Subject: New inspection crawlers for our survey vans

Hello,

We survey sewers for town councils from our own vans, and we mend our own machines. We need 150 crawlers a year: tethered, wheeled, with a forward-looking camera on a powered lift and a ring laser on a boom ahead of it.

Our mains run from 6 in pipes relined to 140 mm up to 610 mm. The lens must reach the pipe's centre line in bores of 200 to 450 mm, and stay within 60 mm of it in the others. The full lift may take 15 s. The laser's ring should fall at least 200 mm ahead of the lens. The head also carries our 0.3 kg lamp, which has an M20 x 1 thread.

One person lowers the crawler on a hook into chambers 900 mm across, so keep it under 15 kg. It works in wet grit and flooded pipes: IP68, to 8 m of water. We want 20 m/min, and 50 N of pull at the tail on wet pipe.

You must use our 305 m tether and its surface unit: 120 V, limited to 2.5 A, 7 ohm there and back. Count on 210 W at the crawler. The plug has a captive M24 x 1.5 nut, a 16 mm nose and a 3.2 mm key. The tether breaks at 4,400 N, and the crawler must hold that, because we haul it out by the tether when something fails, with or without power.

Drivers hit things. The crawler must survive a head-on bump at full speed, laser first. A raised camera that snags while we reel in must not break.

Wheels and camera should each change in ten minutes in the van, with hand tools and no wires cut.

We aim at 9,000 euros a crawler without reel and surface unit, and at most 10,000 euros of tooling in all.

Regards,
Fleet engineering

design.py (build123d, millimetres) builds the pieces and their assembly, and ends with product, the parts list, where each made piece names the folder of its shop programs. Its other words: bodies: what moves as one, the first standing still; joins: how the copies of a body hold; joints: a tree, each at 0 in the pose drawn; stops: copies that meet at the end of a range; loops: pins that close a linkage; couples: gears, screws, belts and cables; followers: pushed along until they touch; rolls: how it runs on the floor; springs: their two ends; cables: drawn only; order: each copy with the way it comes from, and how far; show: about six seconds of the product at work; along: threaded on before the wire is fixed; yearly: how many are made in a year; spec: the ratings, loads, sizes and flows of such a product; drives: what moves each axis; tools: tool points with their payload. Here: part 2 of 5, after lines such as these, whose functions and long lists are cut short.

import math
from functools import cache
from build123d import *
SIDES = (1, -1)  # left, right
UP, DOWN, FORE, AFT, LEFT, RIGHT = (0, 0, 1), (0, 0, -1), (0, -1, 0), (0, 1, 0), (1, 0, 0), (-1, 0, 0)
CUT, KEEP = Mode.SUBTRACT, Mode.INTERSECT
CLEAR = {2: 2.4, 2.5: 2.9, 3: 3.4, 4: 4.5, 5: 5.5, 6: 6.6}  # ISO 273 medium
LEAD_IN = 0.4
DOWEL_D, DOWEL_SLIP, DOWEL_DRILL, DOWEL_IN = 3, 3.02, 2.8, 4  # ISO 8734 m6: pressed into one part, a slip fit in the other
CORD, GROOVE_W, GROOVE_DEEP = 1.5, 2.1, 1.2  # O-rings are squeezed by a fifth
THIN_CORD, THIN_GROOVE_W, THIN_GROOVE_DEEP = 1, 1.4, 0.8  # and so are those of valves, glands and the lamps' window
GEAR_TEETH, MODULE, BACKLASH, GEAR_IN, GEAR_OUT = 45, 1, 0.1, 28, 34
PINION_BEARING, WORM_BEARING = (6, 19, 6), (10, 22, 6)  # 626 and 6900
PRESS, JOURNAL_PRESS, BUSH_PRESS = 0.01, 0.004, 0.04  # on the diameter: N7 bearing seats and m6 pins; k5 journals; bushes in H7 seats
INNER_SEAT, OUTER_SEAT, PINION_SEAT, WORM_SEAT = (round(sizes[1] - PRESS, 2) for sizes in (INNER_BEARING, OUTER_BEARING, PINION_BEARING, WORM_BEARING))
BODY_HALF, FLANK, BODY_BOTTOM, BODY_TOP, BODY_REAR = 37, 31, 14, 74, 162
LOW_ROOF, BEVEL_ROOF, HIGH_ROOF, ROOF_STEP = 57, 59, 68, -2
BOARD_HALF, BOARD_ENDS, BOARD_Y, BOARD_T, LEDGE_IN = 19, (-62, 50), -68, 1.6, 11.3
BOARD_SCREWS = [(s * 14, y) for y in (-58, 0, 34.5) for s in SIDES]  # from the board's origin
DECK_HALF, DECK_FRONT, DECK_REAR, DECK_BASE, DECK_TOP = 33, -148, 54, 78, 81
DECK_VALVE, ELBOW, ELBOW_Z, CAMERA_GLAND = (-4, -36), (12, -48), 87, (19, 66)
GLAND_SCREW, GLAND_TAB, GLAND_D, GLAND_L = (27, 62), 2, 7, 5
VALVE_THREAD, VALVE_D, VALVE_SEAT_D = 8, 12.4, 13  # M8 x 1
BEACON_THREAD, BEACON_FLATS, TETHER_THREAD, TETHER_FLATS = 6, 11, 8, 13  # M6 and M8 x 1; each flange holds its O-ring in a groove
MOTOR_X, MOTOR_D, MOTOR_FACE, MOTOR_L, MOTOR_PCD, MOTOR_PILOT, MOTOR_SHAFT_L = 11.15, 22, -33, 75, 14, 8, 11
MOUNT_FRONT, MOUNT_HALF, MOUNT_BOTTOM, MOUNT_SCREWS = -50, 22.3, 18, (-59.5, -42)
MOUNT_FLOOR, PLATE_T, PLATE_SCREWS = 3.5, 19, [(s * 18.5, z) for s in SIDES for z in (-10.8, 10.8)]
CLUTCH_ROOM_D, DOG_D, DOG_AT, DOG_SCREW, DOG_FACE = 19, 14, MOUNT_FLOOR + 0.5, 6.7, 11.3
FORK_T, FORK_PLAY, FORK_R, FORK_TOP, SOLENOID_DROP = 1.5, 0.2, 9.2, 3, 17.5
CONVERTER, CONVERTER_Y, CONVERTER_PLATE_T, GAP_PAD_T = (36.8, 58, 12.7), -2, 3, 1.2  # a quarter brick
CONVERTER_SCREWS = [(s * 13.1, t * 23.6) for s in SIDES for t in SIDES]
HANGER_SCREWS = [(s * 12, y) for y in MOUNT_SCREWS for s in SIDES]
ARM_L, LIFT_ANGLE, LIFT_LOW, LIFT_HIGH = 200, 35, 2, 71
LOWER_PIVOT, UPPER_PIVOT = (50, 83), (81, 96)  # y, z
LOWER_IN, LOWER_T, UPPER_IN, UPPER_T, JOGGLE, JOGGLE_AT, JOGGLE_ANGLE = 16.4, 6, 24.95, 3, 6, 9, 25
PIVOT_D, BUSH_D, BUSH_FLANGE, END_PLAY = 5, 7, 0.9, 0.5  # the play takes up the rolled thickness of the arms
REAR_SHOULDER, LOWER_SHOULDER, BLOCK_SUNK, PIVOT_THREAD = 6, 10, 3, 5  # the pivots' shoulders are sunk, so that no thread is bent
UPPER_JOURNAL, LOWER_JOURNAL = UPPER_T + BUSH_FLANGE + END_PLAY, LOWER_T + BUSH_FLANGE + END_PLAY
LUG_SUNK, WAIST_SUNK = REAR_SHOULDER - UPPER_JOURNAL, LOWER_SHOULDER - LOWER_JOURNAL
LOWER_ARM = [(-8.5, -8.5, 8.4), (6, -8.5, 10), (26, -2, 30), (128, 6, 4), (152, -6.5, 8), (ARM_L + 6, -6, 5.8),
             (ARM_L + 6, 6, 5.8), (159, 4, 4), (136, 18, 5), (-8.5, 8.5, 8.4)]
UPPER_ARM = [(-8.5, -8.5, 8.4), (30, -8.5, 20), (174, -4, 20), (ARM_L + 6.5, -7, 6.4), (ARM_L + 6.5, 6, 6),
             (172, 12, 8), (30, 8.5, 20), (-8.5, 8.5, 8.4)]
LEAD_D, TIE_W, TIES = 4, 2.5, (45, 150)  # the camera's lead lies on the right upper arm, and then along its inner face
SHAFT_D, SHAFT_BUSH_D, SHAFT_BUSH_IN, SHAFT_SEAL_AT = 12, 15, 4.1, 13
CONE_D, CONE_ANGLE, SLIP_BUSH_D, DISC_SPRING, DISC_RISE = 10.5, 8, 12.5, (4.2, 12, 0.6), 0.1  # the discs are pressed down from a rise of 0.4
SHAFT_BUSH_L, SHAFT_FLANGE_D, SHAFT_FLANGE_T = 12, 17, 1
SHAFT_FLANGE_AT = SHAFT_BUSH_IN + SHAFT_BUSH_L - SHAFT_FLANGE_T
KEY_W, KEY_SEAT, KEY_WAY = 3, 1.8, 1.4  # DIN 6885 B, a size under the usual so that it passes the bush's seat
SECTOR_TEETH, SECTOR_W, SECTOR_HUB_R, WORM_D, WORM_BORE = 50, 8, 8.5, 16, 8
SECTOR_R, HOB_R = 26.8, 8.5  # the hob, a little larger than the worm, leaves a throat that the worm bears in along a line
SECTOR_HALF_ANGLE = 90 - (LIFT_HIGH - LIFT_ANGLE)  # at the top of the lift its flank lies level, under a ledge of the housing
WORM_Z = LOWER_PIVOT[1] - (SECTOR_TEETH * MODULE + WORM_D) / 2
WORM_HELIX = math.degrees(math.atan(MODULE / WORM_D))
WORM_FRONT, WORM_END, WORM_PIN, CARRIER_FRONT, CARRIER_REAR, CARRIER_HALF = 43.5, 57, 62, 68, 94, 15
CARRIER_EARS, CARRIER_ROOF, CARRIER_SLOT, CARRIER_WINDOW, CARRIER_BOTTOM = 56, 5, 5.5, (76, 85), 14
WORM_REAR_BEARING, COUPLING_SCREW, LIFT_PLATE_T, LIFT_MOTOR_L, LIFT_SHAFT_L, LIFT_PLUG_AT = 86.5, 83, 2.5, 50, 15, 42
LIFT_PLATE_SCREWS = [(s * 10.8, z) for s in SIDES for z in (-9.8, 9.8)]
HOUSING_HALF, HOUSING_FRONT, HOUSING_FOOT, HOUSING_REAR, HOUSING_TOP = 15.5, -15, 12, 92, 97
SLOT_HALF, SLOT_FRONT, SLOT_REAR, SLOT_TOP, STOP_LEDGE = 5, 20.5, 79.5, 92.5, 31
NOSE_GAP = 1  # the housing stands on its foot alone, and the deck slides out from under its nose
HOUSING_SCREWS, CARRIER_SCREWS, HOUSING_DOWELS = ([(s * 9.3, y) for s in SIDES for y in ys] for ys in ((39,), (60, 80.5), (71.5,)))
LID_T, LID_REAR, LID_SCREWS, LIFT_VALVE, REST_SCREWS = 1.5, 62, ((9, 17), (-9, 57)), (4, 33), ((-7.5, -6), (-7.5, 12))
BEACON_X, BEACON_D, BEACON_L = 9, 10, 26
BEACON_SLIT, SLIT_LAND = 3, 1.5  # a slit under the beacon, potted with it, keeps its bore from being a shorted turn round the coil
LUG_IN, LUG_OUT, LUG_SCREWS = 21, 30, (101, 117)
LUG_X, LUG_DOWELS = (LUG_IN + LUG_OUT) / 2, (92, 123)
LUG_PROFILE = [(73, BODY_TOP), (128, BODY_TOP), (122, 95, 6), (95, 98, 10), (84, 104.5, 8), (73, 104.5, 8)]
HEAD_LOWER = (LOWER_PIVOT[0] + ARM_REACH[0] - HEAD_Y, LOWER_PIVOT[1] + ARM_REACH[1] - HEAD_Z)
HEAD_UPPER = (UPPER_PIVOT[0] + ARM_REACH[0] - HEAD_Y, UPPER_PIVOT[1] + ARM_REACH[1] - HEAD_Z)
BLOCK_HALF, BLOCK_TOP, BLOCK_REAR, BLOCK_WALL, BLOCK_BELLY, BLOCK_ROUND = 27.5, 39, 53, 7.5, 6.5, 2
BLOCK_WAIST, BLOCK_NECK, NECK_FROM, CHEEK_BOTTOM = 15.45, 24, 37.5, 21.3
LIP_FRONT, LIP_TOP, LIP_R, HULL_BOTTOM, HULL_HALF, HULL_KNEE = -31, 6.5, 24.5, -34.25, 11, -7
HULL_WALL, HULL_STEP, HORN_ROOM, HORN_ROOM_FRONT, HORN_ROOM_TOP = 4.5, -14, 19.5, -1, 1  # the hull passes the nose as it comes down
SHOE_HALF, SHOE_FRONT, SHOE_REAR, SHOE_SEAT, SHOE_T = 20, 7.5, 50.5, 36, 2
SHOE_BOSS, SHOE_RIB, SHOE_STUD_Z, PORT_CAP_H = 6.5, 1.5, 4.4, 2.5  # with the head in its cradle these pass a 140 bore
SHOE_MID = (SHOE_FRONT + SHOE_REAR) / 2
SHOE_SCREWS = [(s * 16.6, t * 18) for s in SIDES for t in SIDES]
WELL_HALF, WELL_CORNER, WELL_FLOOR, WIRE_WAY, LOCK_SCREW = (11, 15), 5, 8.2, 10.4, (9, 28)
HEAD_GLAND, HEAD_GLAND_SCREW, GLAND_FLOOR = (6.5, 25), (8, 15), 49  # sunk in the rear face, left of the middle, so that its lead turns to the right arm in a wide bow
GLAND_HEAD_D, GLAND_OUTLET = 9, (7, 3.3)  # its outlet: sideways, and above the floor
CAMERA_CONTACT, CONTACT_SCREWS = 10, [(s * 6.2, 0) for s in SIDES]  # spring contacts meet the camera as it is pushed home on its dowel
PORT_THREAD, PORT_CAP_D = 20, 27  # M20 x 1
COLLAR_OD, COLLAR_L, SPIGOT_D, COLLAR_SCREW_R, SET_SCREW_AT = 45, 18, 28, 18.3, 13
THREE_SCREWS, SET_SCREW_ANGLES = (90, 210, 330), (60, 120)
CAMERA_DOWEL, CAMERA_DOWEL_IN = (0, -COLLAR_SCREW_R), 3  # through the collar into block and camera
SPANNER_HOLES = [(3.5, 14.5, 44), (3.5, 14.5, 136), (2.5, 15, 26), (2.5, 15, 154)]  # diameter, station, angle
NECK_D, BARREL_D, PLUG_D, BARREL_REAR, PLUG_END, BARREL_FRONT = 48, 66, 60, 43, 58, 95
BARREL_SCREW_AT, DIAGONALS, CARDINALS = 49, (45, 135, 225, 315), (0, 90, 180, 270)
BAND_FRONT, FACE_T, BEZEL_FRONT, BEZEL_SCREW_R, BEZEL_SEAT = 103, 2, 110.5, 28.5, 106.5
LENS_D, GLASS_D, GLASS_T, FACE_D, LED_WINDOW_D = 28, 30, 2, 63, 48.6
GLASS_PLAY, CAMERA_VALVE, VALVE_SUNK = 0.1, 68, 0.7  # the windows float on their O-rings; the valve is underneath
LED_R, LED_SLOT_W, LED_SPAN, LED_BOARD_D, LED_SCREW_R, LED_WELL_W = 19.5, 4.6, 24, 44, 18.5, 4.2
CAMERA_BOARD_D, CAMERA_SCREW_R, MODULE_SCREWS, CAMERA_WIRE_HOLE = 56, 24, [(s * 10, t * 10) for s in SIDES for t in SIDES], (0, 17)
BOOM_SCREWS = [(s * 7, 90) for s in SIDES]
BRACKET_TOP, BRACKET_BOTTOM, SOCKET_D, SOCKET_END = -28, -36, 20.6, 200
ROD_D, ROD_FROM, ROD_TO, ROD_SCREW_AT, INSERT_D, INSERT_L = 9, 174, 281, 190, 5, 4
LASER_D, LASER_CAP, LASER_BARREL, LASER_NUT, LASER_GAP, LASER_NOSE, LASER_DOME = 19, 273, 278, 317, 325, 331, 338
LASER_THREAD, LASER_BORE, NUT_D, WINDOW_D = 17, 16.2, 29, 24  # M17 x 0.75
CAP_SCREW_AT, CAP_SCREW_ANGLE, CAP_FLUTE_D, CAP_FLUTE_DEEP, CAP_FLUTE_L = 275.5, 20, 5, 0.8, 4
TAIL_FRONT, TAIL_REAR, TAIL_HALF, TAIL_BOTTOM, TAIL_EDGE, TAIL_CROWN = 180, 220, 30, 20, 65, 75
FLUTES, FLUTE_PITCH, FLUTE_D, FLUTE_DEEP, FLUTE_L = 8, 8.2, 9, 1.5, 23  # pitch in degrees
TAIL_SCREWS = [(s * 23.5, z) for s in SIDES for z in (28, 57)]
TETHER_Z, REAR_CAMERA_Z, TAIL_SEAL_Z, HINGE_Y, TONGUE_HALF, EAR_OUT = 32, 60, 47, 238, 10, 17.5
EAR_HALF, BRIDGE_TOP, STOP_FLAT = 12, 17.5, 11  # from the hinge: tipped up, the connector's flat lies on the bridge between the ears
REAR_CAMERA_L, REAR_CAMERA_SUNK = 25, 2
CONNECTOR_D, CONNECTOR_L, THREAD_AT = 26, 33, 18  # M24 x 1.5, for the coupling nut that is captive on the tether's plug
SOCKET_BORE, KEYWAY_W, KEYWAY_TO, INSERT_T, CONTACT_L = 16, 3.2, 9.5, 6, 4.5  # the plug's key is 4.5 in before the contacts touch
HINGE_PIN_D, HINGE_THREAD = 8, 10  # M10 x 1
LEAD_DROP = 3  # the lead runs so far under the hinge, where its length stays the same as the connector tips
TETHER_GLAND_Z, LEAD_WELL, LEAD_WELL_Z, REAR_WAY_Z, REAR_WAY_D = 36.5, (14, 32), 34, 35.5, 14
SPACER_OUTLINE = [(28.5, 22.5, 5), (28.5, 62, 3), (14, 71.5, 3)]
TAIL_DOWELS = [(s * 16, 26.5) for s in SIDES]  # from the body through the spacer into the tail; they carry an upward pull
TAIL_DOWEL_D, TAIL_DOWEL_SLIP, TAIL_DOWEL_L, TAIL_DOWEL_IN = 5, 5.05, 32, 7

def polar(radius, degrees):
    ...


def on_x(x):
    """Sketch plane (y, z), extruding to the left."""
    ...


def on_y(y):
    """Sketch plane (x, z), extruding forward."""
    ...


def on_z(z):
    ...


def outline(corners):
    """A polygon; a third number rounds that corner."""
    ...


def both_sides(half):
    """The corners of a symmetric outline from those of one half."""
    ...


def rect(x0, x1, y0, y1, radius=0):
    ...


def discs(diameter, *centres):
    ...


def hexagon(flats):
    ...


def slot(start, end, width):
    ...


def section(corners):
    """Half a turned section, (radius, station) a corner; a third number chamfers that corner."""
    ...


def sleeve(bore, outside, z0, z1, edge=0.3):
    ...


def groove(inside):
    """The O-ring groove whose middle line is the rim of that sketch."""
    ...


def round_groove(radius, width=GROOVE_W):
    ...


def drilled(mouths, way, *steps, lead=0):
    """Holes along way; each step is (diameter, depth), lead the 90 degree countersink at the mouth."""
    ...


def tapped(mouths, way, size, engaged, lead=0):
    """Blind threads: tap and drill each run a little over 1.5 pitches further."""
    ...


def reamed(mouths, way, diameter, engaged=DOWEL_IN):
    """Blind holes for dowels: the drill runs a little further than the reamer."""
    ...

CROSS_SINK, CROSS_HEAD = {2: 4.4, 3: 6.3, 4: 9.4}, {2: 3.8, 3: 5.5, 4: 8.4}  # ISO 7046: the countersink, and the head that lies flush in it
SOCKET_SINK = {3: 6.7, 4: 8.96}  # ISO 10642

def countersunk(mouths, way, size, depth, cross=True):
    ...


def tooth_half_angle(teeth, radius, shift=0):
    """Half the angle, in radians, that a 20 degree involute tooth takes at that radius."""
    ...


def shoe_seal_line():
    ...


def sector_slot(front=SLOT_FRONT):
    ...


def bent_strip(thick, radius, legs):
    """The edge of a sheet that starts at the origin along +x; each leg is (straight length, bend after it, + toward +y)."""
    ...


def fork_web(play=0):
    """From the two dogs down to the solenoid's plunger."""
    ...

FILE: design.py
def make_clutch_fork():
    """It lies behind the flanges of both sliding dogs, and touches them only in freewheel."""
    axes = [(s * MOTOR_X, 0) for s in SIDES]
    with BuildPart() as fork:
        with BuildSketch():
            add(discs(2 * FORK_R, *axes))
            add(rect(-MOUNT_HALF, MOUNT_HALF, FORK_TOP, 2 * FORK_R), mode=CUT)
            add(fork_web())
            add(discs(DOG_D + 1, *axes), mode=CUT)
        extrude(amount=FORK_T)
        drilled([(0, -SOLENOID_DROP, FORK_T)], DOWN, (CLEAR[3], FORK_T))
    return fork.part


def make_converter_plate():
    half, rear = CONVERTER[0] / 2, CONVERTER_Y + CONVERTER[1] / 2
    with BuildPart() as plate:
        extrude(rect(-half, half, MOUNT_FRONT - PLATE_T + 2, rear, 2), amount=CONVERTER_PLATE_T)
        countersunk([(x, y, 0) for x, y in HANGER_SCREWS] + [(x, CONVERTER_Y + y, 0) for x, y in CONVERTER_SCREWS], UP, 3, CONVERTER_PLATE_T, cross=False)
    return plate.part


# ---------------------------------------------------------------- lift

def beacon_slit():
    inset = SLIT_LAND + BEACON_SLIT / 2
    return slot((BEACON_X, HOUSING_FRONT + inset), (BEACON_X, HOUSING_FRONT + BEACON_L - inset), BEACON_SLIT)


def make_lift_housing():
    (pivot_y, pivot_z), nose = LOWER_PIVOT, DECK_BASE + NOSE_GAP
    with BuildPart() as housing:
        side = [(HOUSING_FRONT, nose), (HOUSING_FOOT, nose), (HOUSING_FOOT, BODY_TOP), (HOUSING_REAR, BODY_TOP),
                (HOUSING_REAR, 84, 4), (82, HOUSING_TOP, 8), (HOUSING_FRONT, HOUSING_TOP)]
        extrude(on_x(0) * outline(side), amount=HOUSING_HALF, both=True)
        extrude(on_z(BODY_TOP) * rect(-HOUSING_HALF, HOUSING_HALF, HOUSING_FOOT, HOUSING_FOOT + 5), amount=nose - BODY_TOP, mode=CUT)
        extrude(on_z(BODY_TOP) * outline(both_sides([(HOUSING_HALF, HOUSING_FOOT, 3.5), (HOUSING_HALF, HOUSING_FOOT + 6)])), amount=nose - BODY_TOP)
        extrude(on_z(BODY_TOP) * sector_slot(), amount=pivot_z - BODY_TOP, mode=CUT)
        extrude(on_z(BODY_TOP) * sector_slot(STOP_LEDGE), amount=SLOT_TOP - BODY_TOP, mode=CUT)
        for s in SIDES:
            drilled([(s * HOUSING_HALF, pivot_y, pivot_z)], (-s, 0, 0), (SHAFT_FLANGE_D + 0.2, HOUSING_HALF - SHAFT_FLANGE_AT))
            drilled([(s * SHAFT_FLANGE_AT, pivot_y, pivot_z)], (-s, 0, 0), (SHAFT_BUSH_D, HOUSING_HALF), lead=0.3)
        reamed([(x, y, BODY_TOP) for x, y in HOUSING_DOWELS], UP, DOWEL_SLIP, DOWEL_IN + 0.5)
        tapped([(x, y, BODY_TOP) for x, y in HOUSING_SCREWS + CARRIER_SCREWS], UP, 3, 5)
        tapped([(x, y, HOUSING_TOP) for x, y in LID_SCREWS + REST_SCREWS], DOWN, 2, 4.5)
        drilled([(*LIFT_VALVE, HOUSING_TOP)], DOWN, (VALVE_THREAD, 7), (VALVE_THREAD - 1, 9))
        drilled([(BEACON_X, HOUSING_FRONT, ELBOW_Z)], AFT, (BEACON_D + 0.2, BEACON_L), lead=LEAD_IN)
        extrude(on_z(nose) * beacon_slit(), amount=ELBOW_Z - nose, dir=UP, mode=CUT)
    return housing.part


def make_lift_lid():
    with BuildPart() as lid:
        extrude(rect(-HOUSING_HALF + 1.5, HOUSING_HALF - 1.5, HOUSING_FRONT + 0.5, LID_REAR, 2), amount=LID_T)
        countersunk([(x, y, LID_T) for x, y in LID_SCREWS], DOWN, 2, LID_T)
        drilled([(x, y, LID_T) for x, y in REST_SCREWS], DOWN, (CLEAR[2], LID_T))
        drilled([(*LIFT_VALVE, LID_T)], DOWN, (VALVE_SEAT_D, LID_T))
    return lid.part


REST_T = 4


def make_strap_rest():
    with BuildPart() as rest:
        extrude(rect(-13, -3, HOUSING_FRONT + 1, 32, 3), amount=REST_T)
        countersunk([(x, y, REST_T) for x, y in REST_SCREWS], DOWN, 2, REST_T)
    return rest.part


SHAFT_END = LOWER_IN + LOWER_T - 0.2


def cone_r(station):
    """Of the lift shaft's ends."""
    return CONE_D / 2 - (station - LOWER_IN) * math.tan(math.radians(CONE_ANGLE))


def make_lift_shaft():
    r, shoulder = SHAFT_D / 2 - 0.02, SHAFT_BUSH_IN + SHAFT_BUSH_L
    half = [(r, SHAFT_SEAL_AT - GROOVE_W / 2), (SHAFT_D / 2 - GROOVE_DEEP, SHAFT_SEAL_AT - GROOVE_W / 2),
            (SHAFT_D / 2 - GROOVE_DEEP, SHAFT_SEAL_AT + GROOVE_W / 2), (r, SHAFT_SEAL_AT + GROOVE_W / 2), (r, shoulder, 0.3),
            (cone_r(shoulder), shoulder), (cone_r(SHAFT_END), SHAFT_END, LEAD_IN), (0, SHAFT_END)]
    with BuildPart() as shaft:
        revolve(section([(c[0], -c[1], *c[2:]) for c in half[::-1]] + half), Axis.Z)
        for s in SIDES:
            tapped([(0, 0, s * SHAFT_END)], (0, 0, -s), 4, 6.8)
        extrude(on_y(-SHAFT_D / 2) * slot((0, -SECTOR_W / 2), (0, SECTOR_W / 2), KEY_W), amount=-KEY_SEAT, mode=CUT)
    return shaft.part


def make_slip_bush():  # bonded into a lower arm with retaining compound
    r, outer = SLIP_BUSH_D / 2 - 0.02, LOWER_IN + LOWER_T
    with BuildPart() as bush:
        revolve(section([(cone_r(LOWER_IN), LOWER_IN), (r, LOWER_IN, 0.3), (r, outer), (cone_r(outer), outer)]), Axis.Z)
    return bush.part


def sector_outline():
    """The sector's blank; its teeth point along +x."""
    with BuildSketch() as sketch:
        add(outline([(0, 0), polar(SECTOR_R + 4, SECTOR_HALF_ANGLE), (2 * SECTOR_R, 0), polar(SECTOR_R + 4, -SECTOR_HALF_ANGLE)]))
        Circle(SECTOR_R, mode=KEEP)
        Circle(SECTOR_HUB_R)
        fillet([sketch.vertices().sort_by_distance((*polar(SECTOR_HUB_R, s * SECTOR_HALF_ANGLE), 0))[0] for s in SIDES], 4.5)
    return sketch.sketch


def throat(z):
    """How much further out the sector's teeth stand, so far from its middle plane."""
    return HOB_R - math.sqrt(HOB_R ** 2 - z ** 2)


def sector_gap(z):
    """The section of the gap between two teeth."""
    pitch_r, shift = SECTOR_TEETH * MODULE / 2, throat(z)
    turn = math.degrees(z * math.tan(math.radians(WORM_HELIX)) / pitch_r)
    flank = [(r, 180 / SECTOR_TEETH - math.degrees(tooth_half_angle(SECTOR_TEETH, r, shift))) for r in (pitch_r + shift + h * MODULE for h in (-1.4, 0.2, 1.6))]
    left, right = ([polar(r, turn + s * a) for r, a in flank] for s in SIDES)
    return on_z(z) * Face(Wire([Edge.make_three_point_arc(*right), Edge.make_line(right[-1], left[-1]), Edge.make_three_point_arc(*left[::-1]), Edge.make_line(left[0], right[0])]))


def make_sector():
    step, centres = 360 / SECTOR_TEETH, LOWER_PIVOT[1] - WORM_Z
    gaps = round(2 * SECTOR_HALF_ANGLE / step) + 1
    with BuildPart() as sector:
        extrude(sector_outline(), amount=SECTOR_W / 2, both=True)
        revolve(Plane.XZ * discs(2 * (HOB_R - MODULE), (centres + HOB_R - WORM_D / 2, 0)), Axis.Z, mode=CUT)
        gap = loft([sector_gap(k * (SECTOR_W + 0.2) / 4) for k in range(-2, 3)], mode=Mode.PRIVATE)
        with PolarLocations(0, gaps, -SECTOR_HALF_ANGLE, gaps * step):
            add(gap, mode=CUT)
        drilled([(0, 0, SECTOR_W / 2)], DOWN, (SHAFT_D, SECTOR_W), lead=LEAD_IN)
        extrude(rect(0, SHAFT_D / 2 + KEY_WAY, -KEY_W / 2, KEY_W / 2), amount=SECTOR_W, both=True, mode=CUT)
    return sector.part


def make_worm_carrier():
    """z runs aft along the worm, from the front bearing."""
    length, top, bottom, ears = CARRIER_REAR - CARRIER_FRONT, WORM_Z - HIGH_ROOF, CARRIER_BOTTOM, CARRIER_EARS - CARRIER_FRONT
    roof, (front, rear) = top + CARRIER_ROOF, (y - CARRIER_FRONT for y in CARRIER_WINDOW)
    with BuildPart() as carrier:
        extrude(rect(-CARRIER_HALF, CARRIER_HALF, top, bottom), amount=length)
        extrude(rect(-CARRIER_HALF, CARRIER_HALF, top, roof), amount=ears)
        extrude(on_y(top + CARRIER_SLOT) * slot((0, ears - SLOT_HALF), (0, front - SLOT_HALF - 1), 2 * SLOT_HALF), amount=CARRIER_SLOT, mode=CUT)
        extrude(on_y(bottom) * rect(2.5 - CARRIER_HALF, CARRIER_HALF - 2.5, front, rear, 3.1), amount=bottom - roof, mode=CUT)
        drilled([(0, 0, 0)], UP, (WORM_SEAT, WORM_BEARING[2]), (19, length), lead=LEAD_IN)
        drilled([(0, 0, length)], DOWN, (WORM_SEAT, CARRIER_REAR - WORM_REAR_BEARING), lead=LEAD_IN)
        drilled([(x, roof, y - CARRIER_FRONT) for x, y in CARRIER_SCREWS], FORE, (CLEAR[3], CARRIER_ROOF))
        reamed([(x, top, y - CARRIER_FRONT) for x, y in HOUSING_DOWELS], AFT, DOWEL_SLIP, DOWEL_IN + 0.5)
        tapped([(x, y, length) for x, y in LIFT_PLATE_SCREWS], DOWN, 2, 3.5)
    return carrier.part


def make_lift_motor_plate():
    with BuildPart() as plate:
        extrude(rect(-CARRIER_HALF, CARRIER_HALF, -CARRIER_BOTTOM, CARRIER_BOTTOM, 2), amount=LIFT_PLATE_T)
        drilled([(0, 0, 0)], UP, (MOTOR_PILOT, LIFT_PLATE_T))
        drilled([(x, y, 0) for x, y in LIFT_PLATE_SCREWS], UP, (CLEAR[2], LIFT_PLATE_T))
        countersunk([(*polar(MOTOR_PCD / 2, a), 0) for a in THREE_SCREWS], UP, 2, LIFT_PLATE_T)
    return plate.part


def make_worm_shaft():
    """z is the robot's y. The gearmotor's shaft goes into its rear end.."""
    collar, end, step = WORM_REAR_BEARING + WORM_BEARING[2], CARRIER_REAR - 0.3, CARRIER_FRONT + 0.2
    nose, journal = WORM_BORE / 2, WORM_BEARING[0] / 2
    with BuildPart() as shaft:
        revolve(section([(0, WORM_FRONT), (nose, WORM_FRONT, LEAD_IN), (nose, step), (journal, step, LEAD_IN), (journal, collar), (6, collar), (6, end, 0.2), (0, end)]), Axis.Z)
        drilled([(0, 0, end)], DOWN, (4, LIFT_SHAFT_L - 2), lead=0.3)
        drilled([(0, 6, COUPLING_SCREW)], FORE, (3, 5.2))
        drilled([(0, 5, WORM_PIN)], FORE, (2, 10))
    return shaft.part


def make_lower_arm():
    with BuildPart() as arm:
        extrude(outline(LOWER_ARM), amount=LOWER_T)
        drilled([(0, 0, LOWER_T)], DOWN, (SLIP_BUSH_D, LOWER_T))
        drilled([(ARM_L, 0, LOWER_T)], DOWN, (BUSH_D, LOWER_T))
    return arm.part


def joggle_flat():
    """The straight between the two bends of an upper arm."""
    angle = math.radians(JOGGLE_ANGLE)
    return (JOGGLE - 3 * UPPER_T * (1 - math.cos(angle))) / math.sin(angle)


def make_left_upper_arm():
    """x runs forward from the rear pivot, y up, z inward; z = 0 is the outer face of the rear end."""
    with BuildPart() as arm:
        edge = bent_strip(UPPER_T, UPPER_T, [(JOGGLE_AT + 10, JOGGLE_ANGLE), (joggle_flat(), -JOGGLE_ANGLE), (ARM_L, 0)])
        extrude(Plane.XZ * Pos(-10, 0) * edge, amount=15, both=True)
        extrude(outline(UPPER_ARM), amount=15, both=True, mode=KEEP)
        drilled([(0, 0, 0), (ARM_L, 0, JOGGLE)], UP, (BUSH_D, UPPER_T))
    return arm.part


def make_right_upper_arm():
    with BuildPart() as arm:
        mirror(make_left_upper_arm(), Plane.XY)
    return arm.part

def make_arm_lug():
    half = (LUG_OUT - LUG_IN) / 2
    with BuildPart() as lug:
        extrude(on_x(0) * outline(LUG_PROFILE), amount=half, both=True)
        for s in SIDES:  # the same lug serves both sides
            drilled([(s * half, *UPPER_PIVOT)], (-s, 0, 0), (PIVOT_D, LUG_SUNK), (4, half + 1))
        drilled([(0, y, BODY_TOP + 30) for y in LUG_SCREWS], DOWN, (6, 15), (CLEAR[3], 30))
        reamed([(0, y, BODY_TOP) for y in LUG_DOWELS], UP, DOWEL_SLIP, DOWEL_IN + 0.5)
    return lug.part


HEAD_PIN_THREAD = (-BLOCK_SUNK - 1.5, -BLOCK_SUNK - 6.5)


def make_head_pivot_pin():
    """z = 0 is the block's side."""
    r, journal, (start, tip) = PIVOT_D / 2 - 0.02, UPPER_JOURNAL, HEAD_PIN_THREAD
    with BuildPart() as pin:
        revolve(section([(0, tip), (2, tip, LEAD_IN), (2, start), (1.5, start), (1.5, -BLOCK_SUNK), (r, -BLOCK_SUNK), (r, journal), (5.5, journal, 0.3),
                         (5.5, 11), (4.8, 11), (4.8, 12), (5.5, 12), (5.5, 15.5, 1), (0, 15.5)]), Axis.Z)
        extrude(on_z(13.5) * rect(-6, 6, -0.8, 0.8), amount=2, mode=CUT)
    return pin.part


# ---------------------------------------------------------------- head

def gland_pocket():
    """In the block's rear face, open to the right and below."""
    x, z = (c + GLAND_HEAD_D / 2 + 1 for c in HEAD_GLAND)
    return rect(-2 * BLOCK_HALF, x, -5, z, 5)


def make_head_block():
    with BuildPart() as block:
        front = both_sides([(HULL_HALF, HULL_BOTTOM, 3), (BLOCK_HALF, HULL_KNEE, 6), (BLOCK_HALF, BLOCK_TOP)])
        extrude(on_y(BLOCK_REAR) * outline(front), amount=BLOCK_REAR - LIP_FRONT)
        extrude(on_y(0) * rect(-30, 30, LIP_TOP, 50), amount=-LIP_FRONT, mode=CUT)
        extrude(on_y(0) * slot((0, 0), (0, 30), 2 * LIP_R), amount=-LIP_FRONT, mode=CUT)
        extrude(on_y(BLOCK_REAR) * rect(-30, 30, -40, BLOCK_BELLY), amount=BLOCK_REAR - BLOCK_WALL, mode=CUT)
        extrude(on_y(BLOCK_REAR) * rect(-30, 30, -40, HULL_STEP), amount=BLOCK_REAR - HULL_WALL, mode=CUT)
        top = block.faces().sort_by(Axis.Z)[-1]
        fillet(top.edges().sort_by(Axis.Y)[:3], BLOCK_ROUND)
        for s in SIDES:
            recess = outline([(BLOCK_WALL, 0), (BLOCK_WALL, CHEEK_BOTTOM, 4.5), (60, CHEEK_BOTTOM), (60, 0)])
            extrude(on_x(s * BLOCK_WAIST) * recess, amount=s * 15, mode=CUT)
            extrude(on_x(s * BLOCK_NECK) * rect(NECK_FROM, 60, 0, 50), amount=s * 5, mode=CUT)
            extrude(on_x(s * HORN_ROOM) * outline([(HORN_ROOM_FRONT, -40), (HORN_ROOM_FRONT, HORN_ROOM_TOP, 4.5), (15, HORN_ROOM_TOP), (15, -40)]), amount=s * 10, mode=CUT)
            for x, pivot, sunk, tip in ((BLOCK_WAIST, HEAD_LOWER, WAIST_SUNK, WAIST_SUNK + PIVOT_THREAD), (BLOCK_NECK, HEAD_UPPER, BLOCK_SUNK, -HEAD_PIN_THREAD[1])):
                tapped([(s * x, *pivot)], (-s, 0, 0), 4, tip)
                drilled([(s * x, *pivot)], (-s, 0, 0), (PIVOT_D, sunk))
        tapped([(BLOCK_HALF, *LOCK_SCREW)], RIGHT, 5, 7)
        extrude(on_z(SHOE_SEAT) * rect(-SHOE_HALF - 0.3, SHOE_HALF + 0.3, SHOE_FRONT - 0.3, SHOE_REAR + 0.3, 3.3), amount=5, mode=CUT)
        extrude(on_z(SHOE_SEAT) * Pos(0, SHOE_MID) * groove(shoe_seal_line()), amount=GROOVE_DEEP, dir=DOWN, mode=CUT)
        well_x, well_y = WELL_HALF
        extrude(on_z(CHEEK_BOTTOM) * rect(-well_x, well_x, SHOE_MID - well_y, SHOE_MID + well_y, WELL_CORNER), amount=20, mode=CUT)
        extrude(on_z(WELL_FLOOR) * rect(-5, 5, SHOE_MID - well_y + 4, SHOE_MID + well_y, 4.5), amount=20, mode=CUT)
        tapped([(x, SHOE_MID + y, SHOE_SEAT) for x, y in SHOE_SCREWS], DOWN, 2, 3)
        drilled([(0, 4.3, BLOCK_TOP)], DOWN, (4, 5))
        tapped([(polar(COLLAR_SCREW_R, a)[0], 0, polar(COLLAR_SCREW_R, a)[1]) for a in THREE_SCREWS], AFT, 3, 4.5)
        drilled([(CAMERA_DOWEL[0], 0, CAMERA_DOWEL[1])], AFT, (DOWEL_SLIP, HULL_WALL))
        drilled([(0, 0, WIRE_WAY)], AFT, (4, SHOE_MID - well_y + 7))
        tapped([(x, 0, z) for x, z in CONTACT_SCREWS], AFT, 2, 3.5)
        extrude(on_y(BLOCK_REAR) * gland_pocket(), amount=BLOCK_REAR - GLAND_FLOOR, mode=CUT)
        drilled([(HEAD_GLAND[0], GLAND_FLOOR, HEAD_GLAND[1])], FORE, (GLAND_D, GLAND_FLOOR - SHOE_MID - well_y + WELL_CORNER), lead=LEAD_IN)
        tapped([(HEAD_GLAND_SCREW[0], GLAND_FLOOR, HEAD_GLAND_SCREW[1])], FORE, 3, 4)
    return block.part


def make_lamp_shoe():
    """The raised cover on the head block, which takes the optional lamp."""
    half_y = (SHOE_REAR - SHOE_FRONT) / 2
    with BuildPart() as shoe:
        extrude(rect(-SHOE_HALF, SHOE_HALF, -half_y, half_y, 3), amount=SHOE_T)
        boss = both_sides([(11.5, -half_y + 1.5), (11.5, -16.5), (16.5, -11.5), (16.5, 9.5), (11, 15), (11, half_y - 0.5)])
        extrude(outline(boss), amount=SHOE_BOSS)
        extrude(rect(-11, 11, 16, half_y - 0.5), amount=SHOE_BOSS + SHOE_RIB)
        drilled([(0, -1, SHOE_BOSS)], DOWN, (PORT_THREAD + 3.2, GROOVE_DEEP), (PORT_THREAD, SHOE_BOSS))
        countersunk([(x, y, SHOE_T) for x, y in SHOE_SCREWS], DOWN, 2, SHOE_T)
        tapped([(0, -half_y + 1.5, SHOE_STUD_Z)], AFT, 2, 4)
    return shoe.part


def make_port_cap():
    r = PORT_THREAD / 2
    with BuildPart() as cap:
        revolve(section([(0, -6.5), (r, -6.5, 0.6), (r, -2), (r - 0.7, -2), (r - 0.7, 0), (PORT_CAP_D / 2, 0), (PORT_CAP_D / 2, 0.7), (8.5, PORT_CAP_H), (0, PORT_CAP_H)]), Axis.Z)
        extrude(on_z(PORT_CAP_H - 1.2) * slot((0, -10), (0, 10), 1.2), amount=2, mode=CUT)
    return cap.part


def radial(radius, station, angle):
    """Mouth and way of a hole that points at the camera's axis."""
    return [(*polar(radius, angle), station)], (*polar(-1, angle), 0)


COLLAR_SEAL_R = 14.6
# Each radial O-ring seals in a smaller bore behind the cross holes, and passes these without touching
SPIGOT_SEAL_D, SPIGOT_STEP, PLUG_SEAL_D, PLUG_STEP = 26, 9.2, 58, 52


def make_camera_collar():
    bore = SPIGOT_D / 2
    with BuildPart() as collar:
        revolve(section([(12.5, 0), (COLLAR_OD / 2, 0, 0.3), (COLLAR_OD / 2, COLLAR_L, 0.5), (bore, COLLAR_L, 0.8), (bore, SPIGOT_STEP),
                         (SPIGOT_SEAL_D / 2, SPIGOT_STEP - 1.7), (SPIGOT_SEAL_D / 2, 2.2), (12.5, 2.2)]), Axis.Z)
        drilled([(*CAMERA_DOWEL, COLLAR_L)], DOWN, (DOWEL_D, COLLAR_L))
        extrude(round_groove(COLLAR_SEAL_R), amount=GROOVE_DEEP, dir=UP, mode=CUT)
        drilled([(*polar(COLLAR_SCREW_R, a), COLLAR_L) for a in THREE_SCREWS], DOWN, (6, COLLAR_L - 5.5), (CLEAR[3], COLLAR_L))
        for angle in SET_SCREW_ANGLES:
            drilled(*radial(COLLAR_OD / 2, SET_SCREW_AT, angle), (4, COLLAR_OD / 2 - bore + 1))
        for diameter, station, angle in SPANNER_HOLES:
            drilled(*radial(COLLAR_OD / 2, station, angle), (diameter, 3))
    return collar.part


def seal_gland(bore, station):
    """Corners of an O-ring groove in a spigot that enters that bore."""
    r, root = bore / 2 - 0.03, bore / 2 - GROOVE_DEEP
    return [(r, station - GROOVE_W / 2), (root, station - GROOVE_W / 2), (root, station + GROOVE_W / 2), (r, station + GROOVE_W / 2)]


SPIGOT_BORE, SPIGOT_END, SPIGOT_SEAL_AT, PLUG_SEAL_AT = 20, 26, 5.2, 55.3


def make_camera_back():
    spigot, tip, plug, nose = (d / 2 - 0.03 for d in (SPIGOT_D, SPIGOT_SEAL_D, PLUG_D, PLUG_SEAL_D))
    with BuildPart() as back:
        revolve(section([(SPIGOT_BORE / 2, 2.3), (tip, 2.3, 0.6), *seal_gland(SPIGOT_SEAL_D, SPIGOT_SEAL_AT), (tip, SPIGOT_STEP + 0.2), (spigot, SPIGOT_STEP + 0.2, 0.3),
                         (spigot, SET_SCREW_AT - 2.2), (13, SET_SCREW_AT - 2.2), (13, SET_SCREW_AT + 2.2), (spigot, SET_SCREW_AT + 2.2),
                         (spigot, COLLAR_L), (NECK_D / 2, COLLAR_L, 0.5), (NECK_D / 2, BARREL_REAR), (plug, BARREL_REAR, 0.3), (plug, PLUG_STEP), (nose, PLUG_STEP),
                         *seal_gland(PLUG_SEAL_D, PLUG_SEAL_AT), (nose, PLUG_END, 0.6), (20, PLUG_END, 0.5), (20, SPIGOT_END), (SPIGOT_BORE / 2, SPIGOT_END, 0.5)]), Axis.Z)
        for angle in DIAGONALS:
            tapped(*radial(plug, BARREL_SCREW_AT, angle), 3, 5)
        tapped([(*polar(CAMERA_SCREW_R, a + 180), PLUG_END) for a in THREE_SCREWS], DOWN, 2.5, 4.4)
        reamed([(*CAMERA_DOWEL, COLLAR_L)], UP, DOWEL_SLIP, CAMERA_DOWEL_IN + 0.5)
    return back.part


BARREL_SEAL_R, REGISTER_D = 24.6, 62


def make_camera_barrel():
    r, flange = BARREL_D / 2, BARREL_FRONT - 10
    with BuildPart() as barrel:
        revolve(section([(PLUG_D / 2, BARREL_REAR, 0.6), (r, BARREL_REAR, 0.6), (r, BARREL_FRONT - 1, 0.2), (REGISTER_D / 2 - 0.03, BARREL_FRONT - 1),
                         (REGISTER_D / 2 - 0.03, BARREL_FRONT, 0.3), (22.5, BARREL_FRONT, 0.3), (22.5, flange), (PLUG_SEAL_D / 2, flange),
                         (PLUG_SEAL_D / 2, PLUG_STEP + 1), (PLUG_SEAL_D / 2 + 0.5, PLUG_STEP), (PLUG_D / 2, PLUG_STEP)]), Axis.Z)
        extrude(on_z(BARREL_FRONT) * round_groove(BARREL_SEAL_R), amount=GROOVE_DEEP, dir=DOWN, mode=CUT)
        tapped([(*polar(BEZEL_SCREW_R, a), BARREL_FRONT) for a in THREE_SCREWS], DOWN, 3, 4.5)
        for angle in DIAGONALS:
            countersunk(*radial(r, BARREL_SCREW_AT, angle), 3, 4)
        tapped([(x, -r, station) for x, station in BOOM_SCREWS], AFT, 4, 6)
        drilled([(0, -r, CAMERA_VALVE)], AFT, (VALVE_SEAT_D, VALVE_SUNK), (VALVE_THREAD, 5))
    return barrel.part


def led_slots(width):
    with BuildSketch() as sketch:
        for angle in DIAGONALS:
            SlotArc(Edge.make_three_point_arc(*[polar(LED_R, angle + k * LED_SPAN) for k in (-1, 0, 1)]), width)
    return sketch.sketch


GLASS_SEAL_R, LED_SEAL_R = 13.4, (16.1, 22.9)
GLASS_SEAT = BAND_FRONT - GLASS_T - GLASS_PLAY


def make_front_ring():
    """The face ring bears on its rim, so each O-ring's squeeze hangs only on its groove and its own window."""
    r, rebate, board = BARREL_D / 2 - 0.2, LED_WINDOW_D / 2 + 0.1, BARREL_FRONT + BOARD_T
    with BuildPart() as ring:
        revolve(section([(REGISTER_D / 2, BARREL_FRONT - 0.9), (r, BARREL_FRONT - 0.9), (r, BAND_FRONT, 0.3), (rebate, BAND_FRONT, 0.3), (rebate, GLASS_SEAT),
                         (11, GLASS_SEAT), (11, board), (LED_BOARD_D / 2 + 0.3, board), (LED_BOARD_D / 2 + 0.3, BARREL_FRONT), (REGISTER_D / 2, BARREL_FRONT)]), Axis.Z)
        extrude(on_z(board) * led_slots(LED_WELL_W), amount=10, mode=CUT)
        extrude(on_z(GLASS_SEAT) * round_groove(GLASS_SEAL_R), amount=GROOVE_DEEP - GLASS_PLAY, dir=DOWN, mode=CUT)
        for radius in LED_SEAL_R:
            extrude(on_z(GLASS_SEAT) * round_groove(radius, THIN_GROOVE_W), amount=THIN_GROOVE_DEEP - GLASS_PLAY, dir=DOWN, mode=CUT)
        drilled([(*polar(BEZEL_SCREW_R, a), BAND_FRONT) for a in THREE_SCREWS], DOWN, (CLEAR[3], BAND_FRONT - BARREL_FRONT))
        drilled([(*polar(LED_SCREW_R, a), board) for a in CARDINALS], UP, (2, GLASS_SEAT - board))
    return ring.part


def make_led_window():
    """One ring, faced to the sapphire's thickness, lies behind all four slots and centres the sapphire."""
    with BuildPart() as window:
        revolve(sleeve(GLASS_D + 0.2, LED_WINDOW_D, 0, GLASS_T, 0.1), Axis.Z)
    return window.part


def make_face_ring():
    with BuildPart() as ring:
        extrude(discs(FACE_D), amount=FACE_T)
        extrude(discs(LENS_D), amount=FACE_T, mode=CUT)
        extrude(led_slots(LED_SLOT_W), amount=FACE_T, mode=CUT)
        drilled([(*polar(BEZEL_SCREW_R, a), FACE_T) for a in THREE_SCREWS], DOWN, (CLEAR[3], FACE_T))
    return ring.part


def make_bezel():
    """It clamps the face ring; its skirt hides that ring's edge and stays off the front ring."""
    r, face, skirt = BARREL_D / 2 - 0.4, BAND_FRONT + FACE_T, BAND_FRONT + 0.3
    with BuildPart() as bezel:
        revolve(section([(FACE_D / 2 + 0.15, skirt, 0.3), (r, skirt), (r, BEZEL_FRONT, 0.4), (r - 1.4, BEZEL_FRONT), (23.2, face + 0.6), (23.2, face),
                         (FACE_D / 2 + 0.15, face)]), Axis.Z)
        drilled([(*polar(BEZEL_SCREW_R, a), BEZEL_FRONT) for a in THREE_SCREWS], DOWN, (6, BEZEL_FRONT - BEZEL_SEAT), (CLEAR[3], 8))
    return bezel.part


# ---------------------------------------------------------------- laser boom

BOOM_SEAT, BOOM_WASHER_T = -38.2, 0.8  # under the washers of the bracket's screws
BRACKET_PLAN = [(20.5, 78, 4), (20.5, 125, 10), (17.5, 142, 30), (13, 156, 20), (6.5, 169, 4)]
KEEL_PLAN = [(18, 80, 3), (18, 124, 10), (13, 138, 30), (7.5, 154, 20), (4, 162, 3)]
KEEL_SIDE = [(-35, 78), (-44, 81, 3), (-44, 128, 8), (-41, 140, 20), (-40.5, 154, 10), (-35, 165)]
KEEL_SECTION = [(19, -35), (15.5, -44.5)]
FIN_BLEND = [(-28.5, 153, 12, 15), (-25.5, 157, 7.5, 11.5), (-18, 167, 4.5, 7)]  # height, station, half width and half length of each oval


def make_boom_bracket():
    """Its keel spreads a head-on bump at full speed evenly, at under three quarters of the nylon's strength. In a side knock its fin gives way before the camera does."""
    r, end = SOCKET_D / 2, SOCKET_END
    with BuildPart() as bracket:
        extrude(on_y(BRACKET_TOP) * outline(both_sides(BRACKET_PLAN)), amount=BRACKET_TOP - BRACKET_BOTTOM)
        fillet(bracket.faces().sort_by(Axis.Y)[0].edges(), 2)
        fillet(bracket.faces().sort_by(Axis.Y)[-1].edges(), 1)
        with BuildPart():
            extrude(on_y(BRACKET_BOTTOM + 1) * outline(both_sides(KEEL_PLAN)), amount=10)
            extrude(on_x(0) * outline(KEEL_SIDE), amount=20, both=True, mode=KEEP)
            extrude(on_z(70) * outline(both_sides(KEEL_SECTION)), amount=100, mode=KEEP)
        with BuildPart() as fin:
            side = [(BRACKET_TOP - 6, 140), (BRACKET_TOP - 6, 169, 4), (-8, 186, 4), (4, 186, 4), (4, 169, 4), (BRACKET_TOP + 3, 150, 10), (BRACKET_TOP - 1, 140)]
            extrude(on_x(0) * outline(side), amount=5.5, both=True)
            fillet([e for face in fin.faces().filter_by(Plane.YZ) for e in face.edges()], 2)
        loft([on_y(y) * Pos(0, station) * Face(Wire([Edge.make_ellipse(wide, long)])) for y, station, wide, long in FIN_BLEND])
        revolve(Plane.XZ * outline([(0, 167), (r, 167, 9), (r, end - 6, 8), (7, end, 1), (0, end)]), Axis.Z)
        revolve(Plane.XY.offset(ROD_FROM + 4) * outline([(0, 5), (4.5, 5), (4.5, r + 1, 2), (0, r + 1)]), Axis((0, 0, ROD_FROM + 4), AFT))
        extrude(on_z(70) * discs(BARREL_D + 0.1), amount=BEZEL_FRONT + 0.5 - 70, mode=CUT)
        extrude(on_y(0) * slot((-7.5, 123.5), (7.5, 123.5), 4.5), amount=50, mode=CUT)
        drilled([(0, 0, end)], DOWN, (ROD_D + 0.3, end - ROD_FROM), lead=0.5)
        drilled([(0, -r, ROD_SCREW_AT)], AFT, (INSERT_D, INSERT_L + 0.5), (CLEAR[4], r))
        drilled([(x, BOOM_SEAT - 7, station) for x, station in BOOM_SCREWS], AFT, (9.6, 7), (CLEAR[4], 15))
    return bracket.part


DIODE_NOSE, SPRING_D, SPRING_AT, CAP_END, CELL_AT, DIODE_AT = 9, 8, 283, 284, 288, 315
CAP_ROOT, CAP_SEAL_BORE, CAP_THREAD_AT, LASER_THREAD_END = 15.6, 17.2, 279.6, 286  # the cap's O-ring is squeezed by a fifth
NUT_THREAD = (LASER_NUT + CAP_THREAD_AT - LASER_BARREL, LASER_NUT + 5.5)  # the barrel screws into the nut as the cap does into the barrel
DIODE_D, DIODE_SEAT, WINDOW_BORE, WINDOW_SEAT = 12, 324, 20, 1.5
OPTIC_PLAY, MIRROR_D, MIRROR_SEAT = 0.04, 10, 333.6  # turned seats centre the window on the diode, and the cone on the window


def make_laser_cap():
    """It is the laser's switch: its thread is anodised, and its bare shoulder meets the barrel's bare end only when that is screwed home."""
    r, thread = LASER_D / 2, LASER_THREAD / 2
    with BuildPart() as cap:
        revolve(section([(ROD_D / 2 + 0.05, LASER_CAP, LEAD_IN), (r, LASER_CAP, 0.6), (r, LASER_BARREL, 0.1), (CAP_ROOT / 2, LASER_BARREL), (CAP_ROOT / 2, CAP_THREAD_AT),
                         (thread, CAP_THREAD_AT), (thread, CAP_END, 0.5), (0, CAP_END), (0, ROD_TO), (ROD_D / 2 + 0.05, ROD_TO)]), Axis.Z)
        drilled([(0, 0, CAP_END)], DOWN, (SPRING_D, CAP_END - SPRING_AT))  # bare; the spring's last coil is pressed into it
        flutes = discs(CAP_FLUTE_D, *[polar(r + CAP_FLUTE_D / 2 - CAP_FLUTE_DEEP, a) for a in DIAGONALS])
        extrude(on_z(LASER_CAP) * flutes, amount=CAP_FLUTE_L, mode=CUT)
        drilled(*radial(r, CAP_SCREW_AT, CAP_SCREW_ANGLE), (3, 5.5))
    return cap.part


def make_laser_barrel():
    r, thread = LASER_D / 2, LASER_THREAD / 2
    with BuildPart() as barrel:
        revolve(section([(CAP_SEAL_BORE / 2, LASER_BARREL, 0.2), (r, LASER_BARREL, 0.1), (r, LASER_NUT, 0.3), (CAP_ROOT / 2, LASER_NUT),
                         (CAP_ROOT / 2, NUT_THREAD[0]), (thread, NUT_THREAD[0]), (thread, NUT_THREAD[1], 0.5), (DIODE_D / 2 + 0.25, NUT_THREAD[1]),
                         (DIODE_D / 2 + 0.25, DIODE_AT + 0.3), (LASER_BORE / 2, DIODE_AT + 0.3),
                         (LASER_BORE / 2, LASER_THREAD_END), (thread, LASER_THREAD_END), (thread, CAP_THREAD_AT), (CAP_SEAL_BORE / 2, CAP_THREAD_AT)]), Axis.Z)
        for s in SIDES:
            extrude(on_z(287) * rect(-8, 8, s * (r - 0.7), s * (r + 1)), amount=8, mode=CUT)
    return barrel.part


def make_laser_nut():
    r, thread, spigot, end = NUT_D / 2, LASER_THREAD / 2, (WINDOW_BORE - OPTIC_PLAY) / 2, LASER_GAP + WINDOW_SEAT
    with BuildPart() as nut:
        revolve(section([(CAP_SEAL_BORE / 2, LASER_NUT, 0.2), (r, LASER_NUT, 1), (r, LASER_GAP, 0.6), (spigot, LASER_GAP), (spigot, end, 0.3), (DIODE_NOSE / 2, end),
                         (DIODE_NOSE / 2, DIODE_SEAT, 0.3), (thread + 0.2, DIODE_SEAT), (thread + 0.2, NUT_THREAD[1]), (thread, NUT_THREAD[1]), (thread, NUT_THREAD[0]),
                         (CAP_SEAL_BORE / 2, NUT_THREAD[0])]), Axis.Z)
        for s in SIDES:
            extrude(on_z(LASER_NUT) * rect(-10, 10, s * (r - 1), s * (r + 1)), amount=LASER_GAP - LASER_NUT, mode=CUT)
    return nut.part


def make_laser_window():
    with BuildPart() as window:
        revolve(sleeve(WINDOW_BORE, WINDOW_D, LASER_GAP, LASER_NOSE + WINDOW_SEAT, 0.2), Axis.Z)
    return window.part


DOME_SPIGOT, DOME_SEAT = 18, 3.4


def make_laser_nose():
    seat, floor, pocket = (WINDOW_D + OPTIC_PLAY) / 2, LASER_NOSE + WINDOW_SEAT, (MIRROR_D + OPTIC_PLAY) / 2
    with BuildPart() as nose:
        revolve(section([(seat, LASER_NOSE), (14, LASER_NOSE, 0.4), (14, LASER_DOME - 2, 0.6), (13.2, LASER_DOME - 2), (13.2, LASER_DOME, 0.4),
                         (DOME_SPIGOT / 2, LASER_DOME, LEAD_IN), (DOME_SPIGOT / 2, LASER_DOME - DOME_SEAT), (0, LASER_DOME - DOME_SEAT),
                         (0, MIRROR_SEAT), (pocket, MIRROR_SEAT), (pocket, floor, 0.2), (seat, floor)]), Axis.Z)
    return nose.part


def make_laser_dome():
    with BuildPart() as dome:
        revolve(Plane.XZ * outline([(0, LASER_DOME), (12.5, LASER_DOME), (12.5, LASER_DOME + 13.5, 12.4), (0, LASER_DOME + 13.5)]), Axis.Z)
        spigot, end = DOME_SPIGOT / 2 - 0.05, LASER_DOME - DOME_SEAT + 0.3
        revolve(section([(0, end), (spigot, end, LEAD_IN), (spigot, LASER_DOME), (0, LASER_DOME)]), Axis.Z)
    return dome.part


# ---------------------------------------------------------------- tail

TAIL_SEAL_R = 20.8


def make_tail_spacer():
    """z runs forward from the tail; y is the height above the floor."""
    length = TAIL_FRONT - BODY_REAR
    with BuildPart() as spacer:
        extrude(outline(both_sides(SPACER_OUTLINE)), amount=length)
        drilled([(0, TAIL_SEAL_Z, length)], DOWN, (37, length))
        for z, way in ((0, UP), (length, DOWN)):
            extrude(on_z(z) * Pos(0, TAIL_SEAL_Z) * round_groove(TAIL_SEAL_R), amount=GROOVE_DEEP, dir=way, mode=CUT)
        drilled([(x, z, length) for x, z in TAIL_SCREWS], DOWN, (CLEAR[5], length))
        drilled([(x, z, length) for x, z in TAIL_DOWELS], DOWN, (TAIL_DOWEL_SLIP, length))
    return spacer.part


def make_tail():
    rise = TAIL_CROWN - TAIL_EDGE
    crown_r = (TAIL_HALF ** 2 + rise ** 2) / (2 * rise)
    centre = TAIL_CROWN - crown_r
    with BuildPart() as tail:
        with BuildSketch(on_y(TAIL_REAR)):
            add(outline(both_sides([(TAIL_HALF, TAIL_BOTTOM, 4), (TAIL_HALF, TAIL_CROWN + 1)])))
            with Locations((0, centre)):
                Circle(crown_r, mode=KEEP)
        extrude(amount=TAIL_REAR - TAIL_FRONT)
        flutes = [polar(crown_r + FLUTE_D / 2 - FLUTE_DEEP, 90 + (k - (FLUTES - 1) / 2) * FLUTE_PITCH) for k in range(FLUTES)]
        extrude(on_y(TAIL_FRONT + FLUTE_L) * discs(FLUTE_D, *[(x, centre + z) for x, z in flutes]), amount=FLUTE_L, mode=CUT)
        gap, low, high = TONGUE_HALF + 0.2, TETHER_Z - EAR_HALF, TETHER_Z + EAR_HALF
        for s in SIDES:  # the connector's ears and the bridge between them
            ear = outline([(TAIL_REAR, low), (HINGE_Y + 9, low, 8), (HINGE_Y + 9, high, 8), (TAIL_REAR, high)])
            extrude(on_x(s * gap) * ear, amount=s * (EAR_OUT - gap))
        bridge = both_sides([(gap, high, 4.1), (gap, TETHER_Z + 6), (EAR_OUT, TETHER_Z + 6), (EAR_OUT, TETHER_Z + BRIDGE_TOP)])
        extrude(on_y(HINGE_Y - STOP_FLAT) * outline(bridge), amount=HINGE_Y - STOP_FLAT - TAIL_REAR)
        drilled([(EAR_OUT, HINGE_Y, TETHER_Z)], RIGHT, (HINGE_THREAD, 2 * EAR_OUT))
        drilled([(x, TAIL_REAR, z) for x, z in TAIL_SCREWS], FORE, (9, 17), (CLEAR[5], TAIL_REAR - TAIL_FRONT))
        drilled([(x, TAIL_FRONT, z) for x, z in TAIL_DOWELS], AFT, (TAIL_DOWEL_SLIP, TAIL_DOWEL_IN + 0.5), (TAIL_DOWEL_D - 0.2, TAIL_DOWEL_IN + 1.1))
        drilled([(0, TAIL_REAR, LEAD_WELL_Z)], FORE, LEAD_WELL, lead=1)
        drilled([(0, TAIL_FRONT, TETHER_GLAND_Z)], AFT, (TETHER_THREAD, TAIL_REAR - TAIL_FRONT - LEAD_WELL[1]))
        drilled([(0, TAIL_REAR, REAR_CAMERA_Z)], FORE, (18, REAR_CAMERA_L + REAR_CAMERA_SUNK), (8, TAIL_REAR - TAIL_FRONT), lead=LEAD_IN)
    return tail.part


def keyway(play=0):
    """It points down in the connector."""
    return slot((0, 0), (0, KEYWAY_TO - KEYWAY_W / 2), KEYWAY_W - play)


def make_connector_body():
    """z runs aft from the hinge, y is down.."""
    heel, bore = HINGE_Y - TAIL_REAR, SOCKET_BORE / 2
    with BuildPart() as body:
        revolve(section([(0, -heel), (CONNECTOR_D / 2, -heel), (CONNECTOR_D / 2, THREAD_AT, 0.3), (10.9, THREAD_AT), (10.9, THREAD_AT + 2.5), (12, THREAD_AT + 2.5),
                         (12, CONNECTOR_L, 1), (bore, CONNECTOR_L, 0.5), (bore, THREAD_AT), (0, THREAD_AT)]), Axis.Z)
        extrude(on_z(THREAD_AT) * keyway(), amount=CONNECTOR_L - THREAD_AT, mode=CUT)
        for s in SIDES:
            extrude(on_x(s * TONGUE_HALF) * rect(-15, 15, -heel, 14), amount=s * 5, mode=CUT)
        extrude(on_x(0) * rect(-15, 15, -heel, 14), amount=3.5, both=True, mode=CUT)
        side = [(15, -heel), (-STOP_FLAT, -heel, STOP_FLAT - 0.1), (-STOP_FLAT, THREAD_AT + 1), (-15, THREAD_AT + 1), (-15, 60), (15, 60)]
        extrude(on_x(0) * outline(side), amount=15, both=True, mode=KEEP)
        drilled([(TONGUE_HALF, 0, 0)], RIGHT, (HINGE_PIN_D, 2 * TONGUE_HALF))
        drilled([(0, LEAD_DROP, THREAD_AT)], DOWN, (LEAD_D + 1, THREAD_AT - 14))
    return body.part


def make_connector_pin():
    """z = 0 is under the head.."""
    journal, r = HINGE_PIN_D / 2 - 0.03, HINGE_THREAD / 2
    with BuildPart() as pin:
        revolve(section([(0, -13.5), (journal, -13.5, LEAD_IN), (journal, -7), (r, -7, 0.6), (r, -2), (r - 0.7, -2), (r - 0.7, 0), (6.5, 0), (6.5, 3, 0.6), (0, 3)]), Axis.Z)
        extrude(on_z(1.5) * rect(-7, 7, -0.8, 0.8), amount=2, mode=CUT)
    return pin.part


# ---------------------------------------------------------------- circuit boards

def make_tractor_board():
    with BuildPart() as board:
        extrude(rect(-BOARD_HALF, BOARD_HALF, *BOARD_ENDS, 1), amount=BOARD_T)
        drilled([(x, y, 0) for x, y in BOARD_SCREWS], UP, (2.7, BOARD_T))
    return board.part


def make_camera_board():
    """Its parts face aft, into the camera's neck."""
    with BuildPart() as board:
        extrude(discs(CAMERA_BOARD_D), amount=BOARD_T)
        drilled([(*polar(CAMERA_SCREW_R, a + 180), 0) for a in THREE_SCREWS], UP, (2.7, BOARD_T))
        drilled([(x, y, 0) for x, y in MODULE_SCREWS], UP, (2.2, BOARD_T))
        drilled([(*CAMERA_WIRE_HOLE, 0)], UP, (5, BOARD_T))
    return board.part


def make_led_board():
    with BuildPart() as board:
        extrude(discs(LED_BOARD_D), amount=BOARD_T)
        drilled([(0, 0, 0)], UP, (22, BOARD_T))
        drilled([(*polar(LED_SCREW_R, a), 0) for a in CARDINALS], UP, (2.2, BOARD_T))
    return board.part


# ---------------------------------------------------------------- bought parts

CAP_HEAD = {2: (3.8, 1.5), 2.5: (4.5, 2), 3: (5.5, 2.5), 4: (7, 3), 5: (8.5, 4)}  # ISO 4762: head, key


def shank(size, length):
    return [(0, -length), (size / 2, -length, 0.12 * size)]

def cross_recess(top, size):
    for turn in (0, 90):
        extrude(on_z(top) * Rot(0, 0, turn) * rect(-0.5 * size, 0.5 * size, -0.11 * size, 0.11 * size), amount=-0.3 * size, mode=CUT)


@cache
def make_cap_screw(size, length):
    head, key = CAP_HEAD[size]
    with BuildPart() as screw:
        revolve(section(shank(size, length) + [(size / 2, 0), (head / 2, 0), (head / 2, size, 0.1 * size), (0, size)]), Axis.Z)
        extrude(on_z(size) * hexagon(key), amount=0.55 * size, dir=DOWN, mode=CUT)
    return screw.part


@cache
def make_sunk_screw(size, length, cross=True):
    sink = (CROSS_SINK if cross else SOCKET_SINK)[size]
    rim = [(CROSS_HEAD[size] / 2, (CROSS_HEAD[size] - sink) / 2), (CROSS_HEAD[size] / 2, 0)] if cross else [(sink / 2, 0)]
    with BuildPart() as screw:
        revolve(section(shank(size, length) + [(size / 2, (size - sink) / 2), *rim, (0, 0)]), Axis.Z)
        if cross:
            cross_recess(0, size)
        else:
            extrude(hexagon(size / 2 + 0.5), amount=1.3, dir=DOWN, mode=CUT)
    return screw.part


@cache
def make_pan_screw(size, length):
    head, high = {2: (4, 1.6), 3: (5.6, 2.4)}[size]
    with BuildPart() as screw:
        revolve(Plane.XZ * outline([(0, -length), (size / 2, -length), (size / 2, 0), (head / 2, 0), (head / 2, high, 0.55 * high), (0, high)]), Axis.Z)
        cross_recess(high, size)
    return screw.part


@cache
def make_set_screw(size, length):
    with BuildPart() as screw:
        revolve(section(shank(size, length) + [(size / 2, 0), (0, 0)]), Axis.Z)
        extrude(hexagon(size / 2), amount=size / 2, dir=DOWN, mode=CUT)
    return screw.part


def make_wheel_bolt():
    with BuildPart() as bolt:
        extrude(hexagon(10), amount=4, dir=UP)
        revolve(section([(0, 0), (5.8, 0), (5.8, 4, 0.7), (0, 4)]), Axis.Z, mode=KEEP)
        revolve(section(shank(6, 16) + [(3, 0), (0, 0)]), Axis.Z)
    return bolt.part


def make_shoulder_screw(shoulder):
    """z = 0 is the end of the shoulder."""
    r = PIVOT_D / 2 - 0.02
    with BuildPart() as screw:
        revolve(section(shank(4, PIVOT_THREAD) + [(2, 0), (r, 0), (r, shoulder), (4.25, shoulder), (4.25, shoulder + 4, 0.4), (0, shoulder + 4)]), Axis.Z)
        extrude(on_z(shoulder + 4) * hexagon(3), amount=2.4, dir=DOWN, mode=CUT)
    return screw.part


def make_ring(bore, outside, length, edge=0):
    """Washers, bushes, tubes and the rings of bearings."""
    with BuildPart() as ring:
        if edge:
            revolve(sleeve(bore, outside, 0, length, edge), Axis.Z)
        else:
            revolve(section([(bore / 2, 0), (outside / 2, 0), (outside / 2, length), (bore / 2, length)]), Axis.Z)
    return ring.part


def make_pin(diameter, length, edge=0.3):
    with BuildPart() as pin:
        revolve(section([(0, 0), (diameter / 2, 0, edge), (diameter / 2, length, edge), (0, length)]), Axis.Z)
    return pin.part


def make_dowel(length):
    return make_pin(DOWEL_D + PRESS, length)


def make_roll_pin(diameter, length):
    return make_ring(0.4 * diameter, diameter + 0.08, length, 0.2)
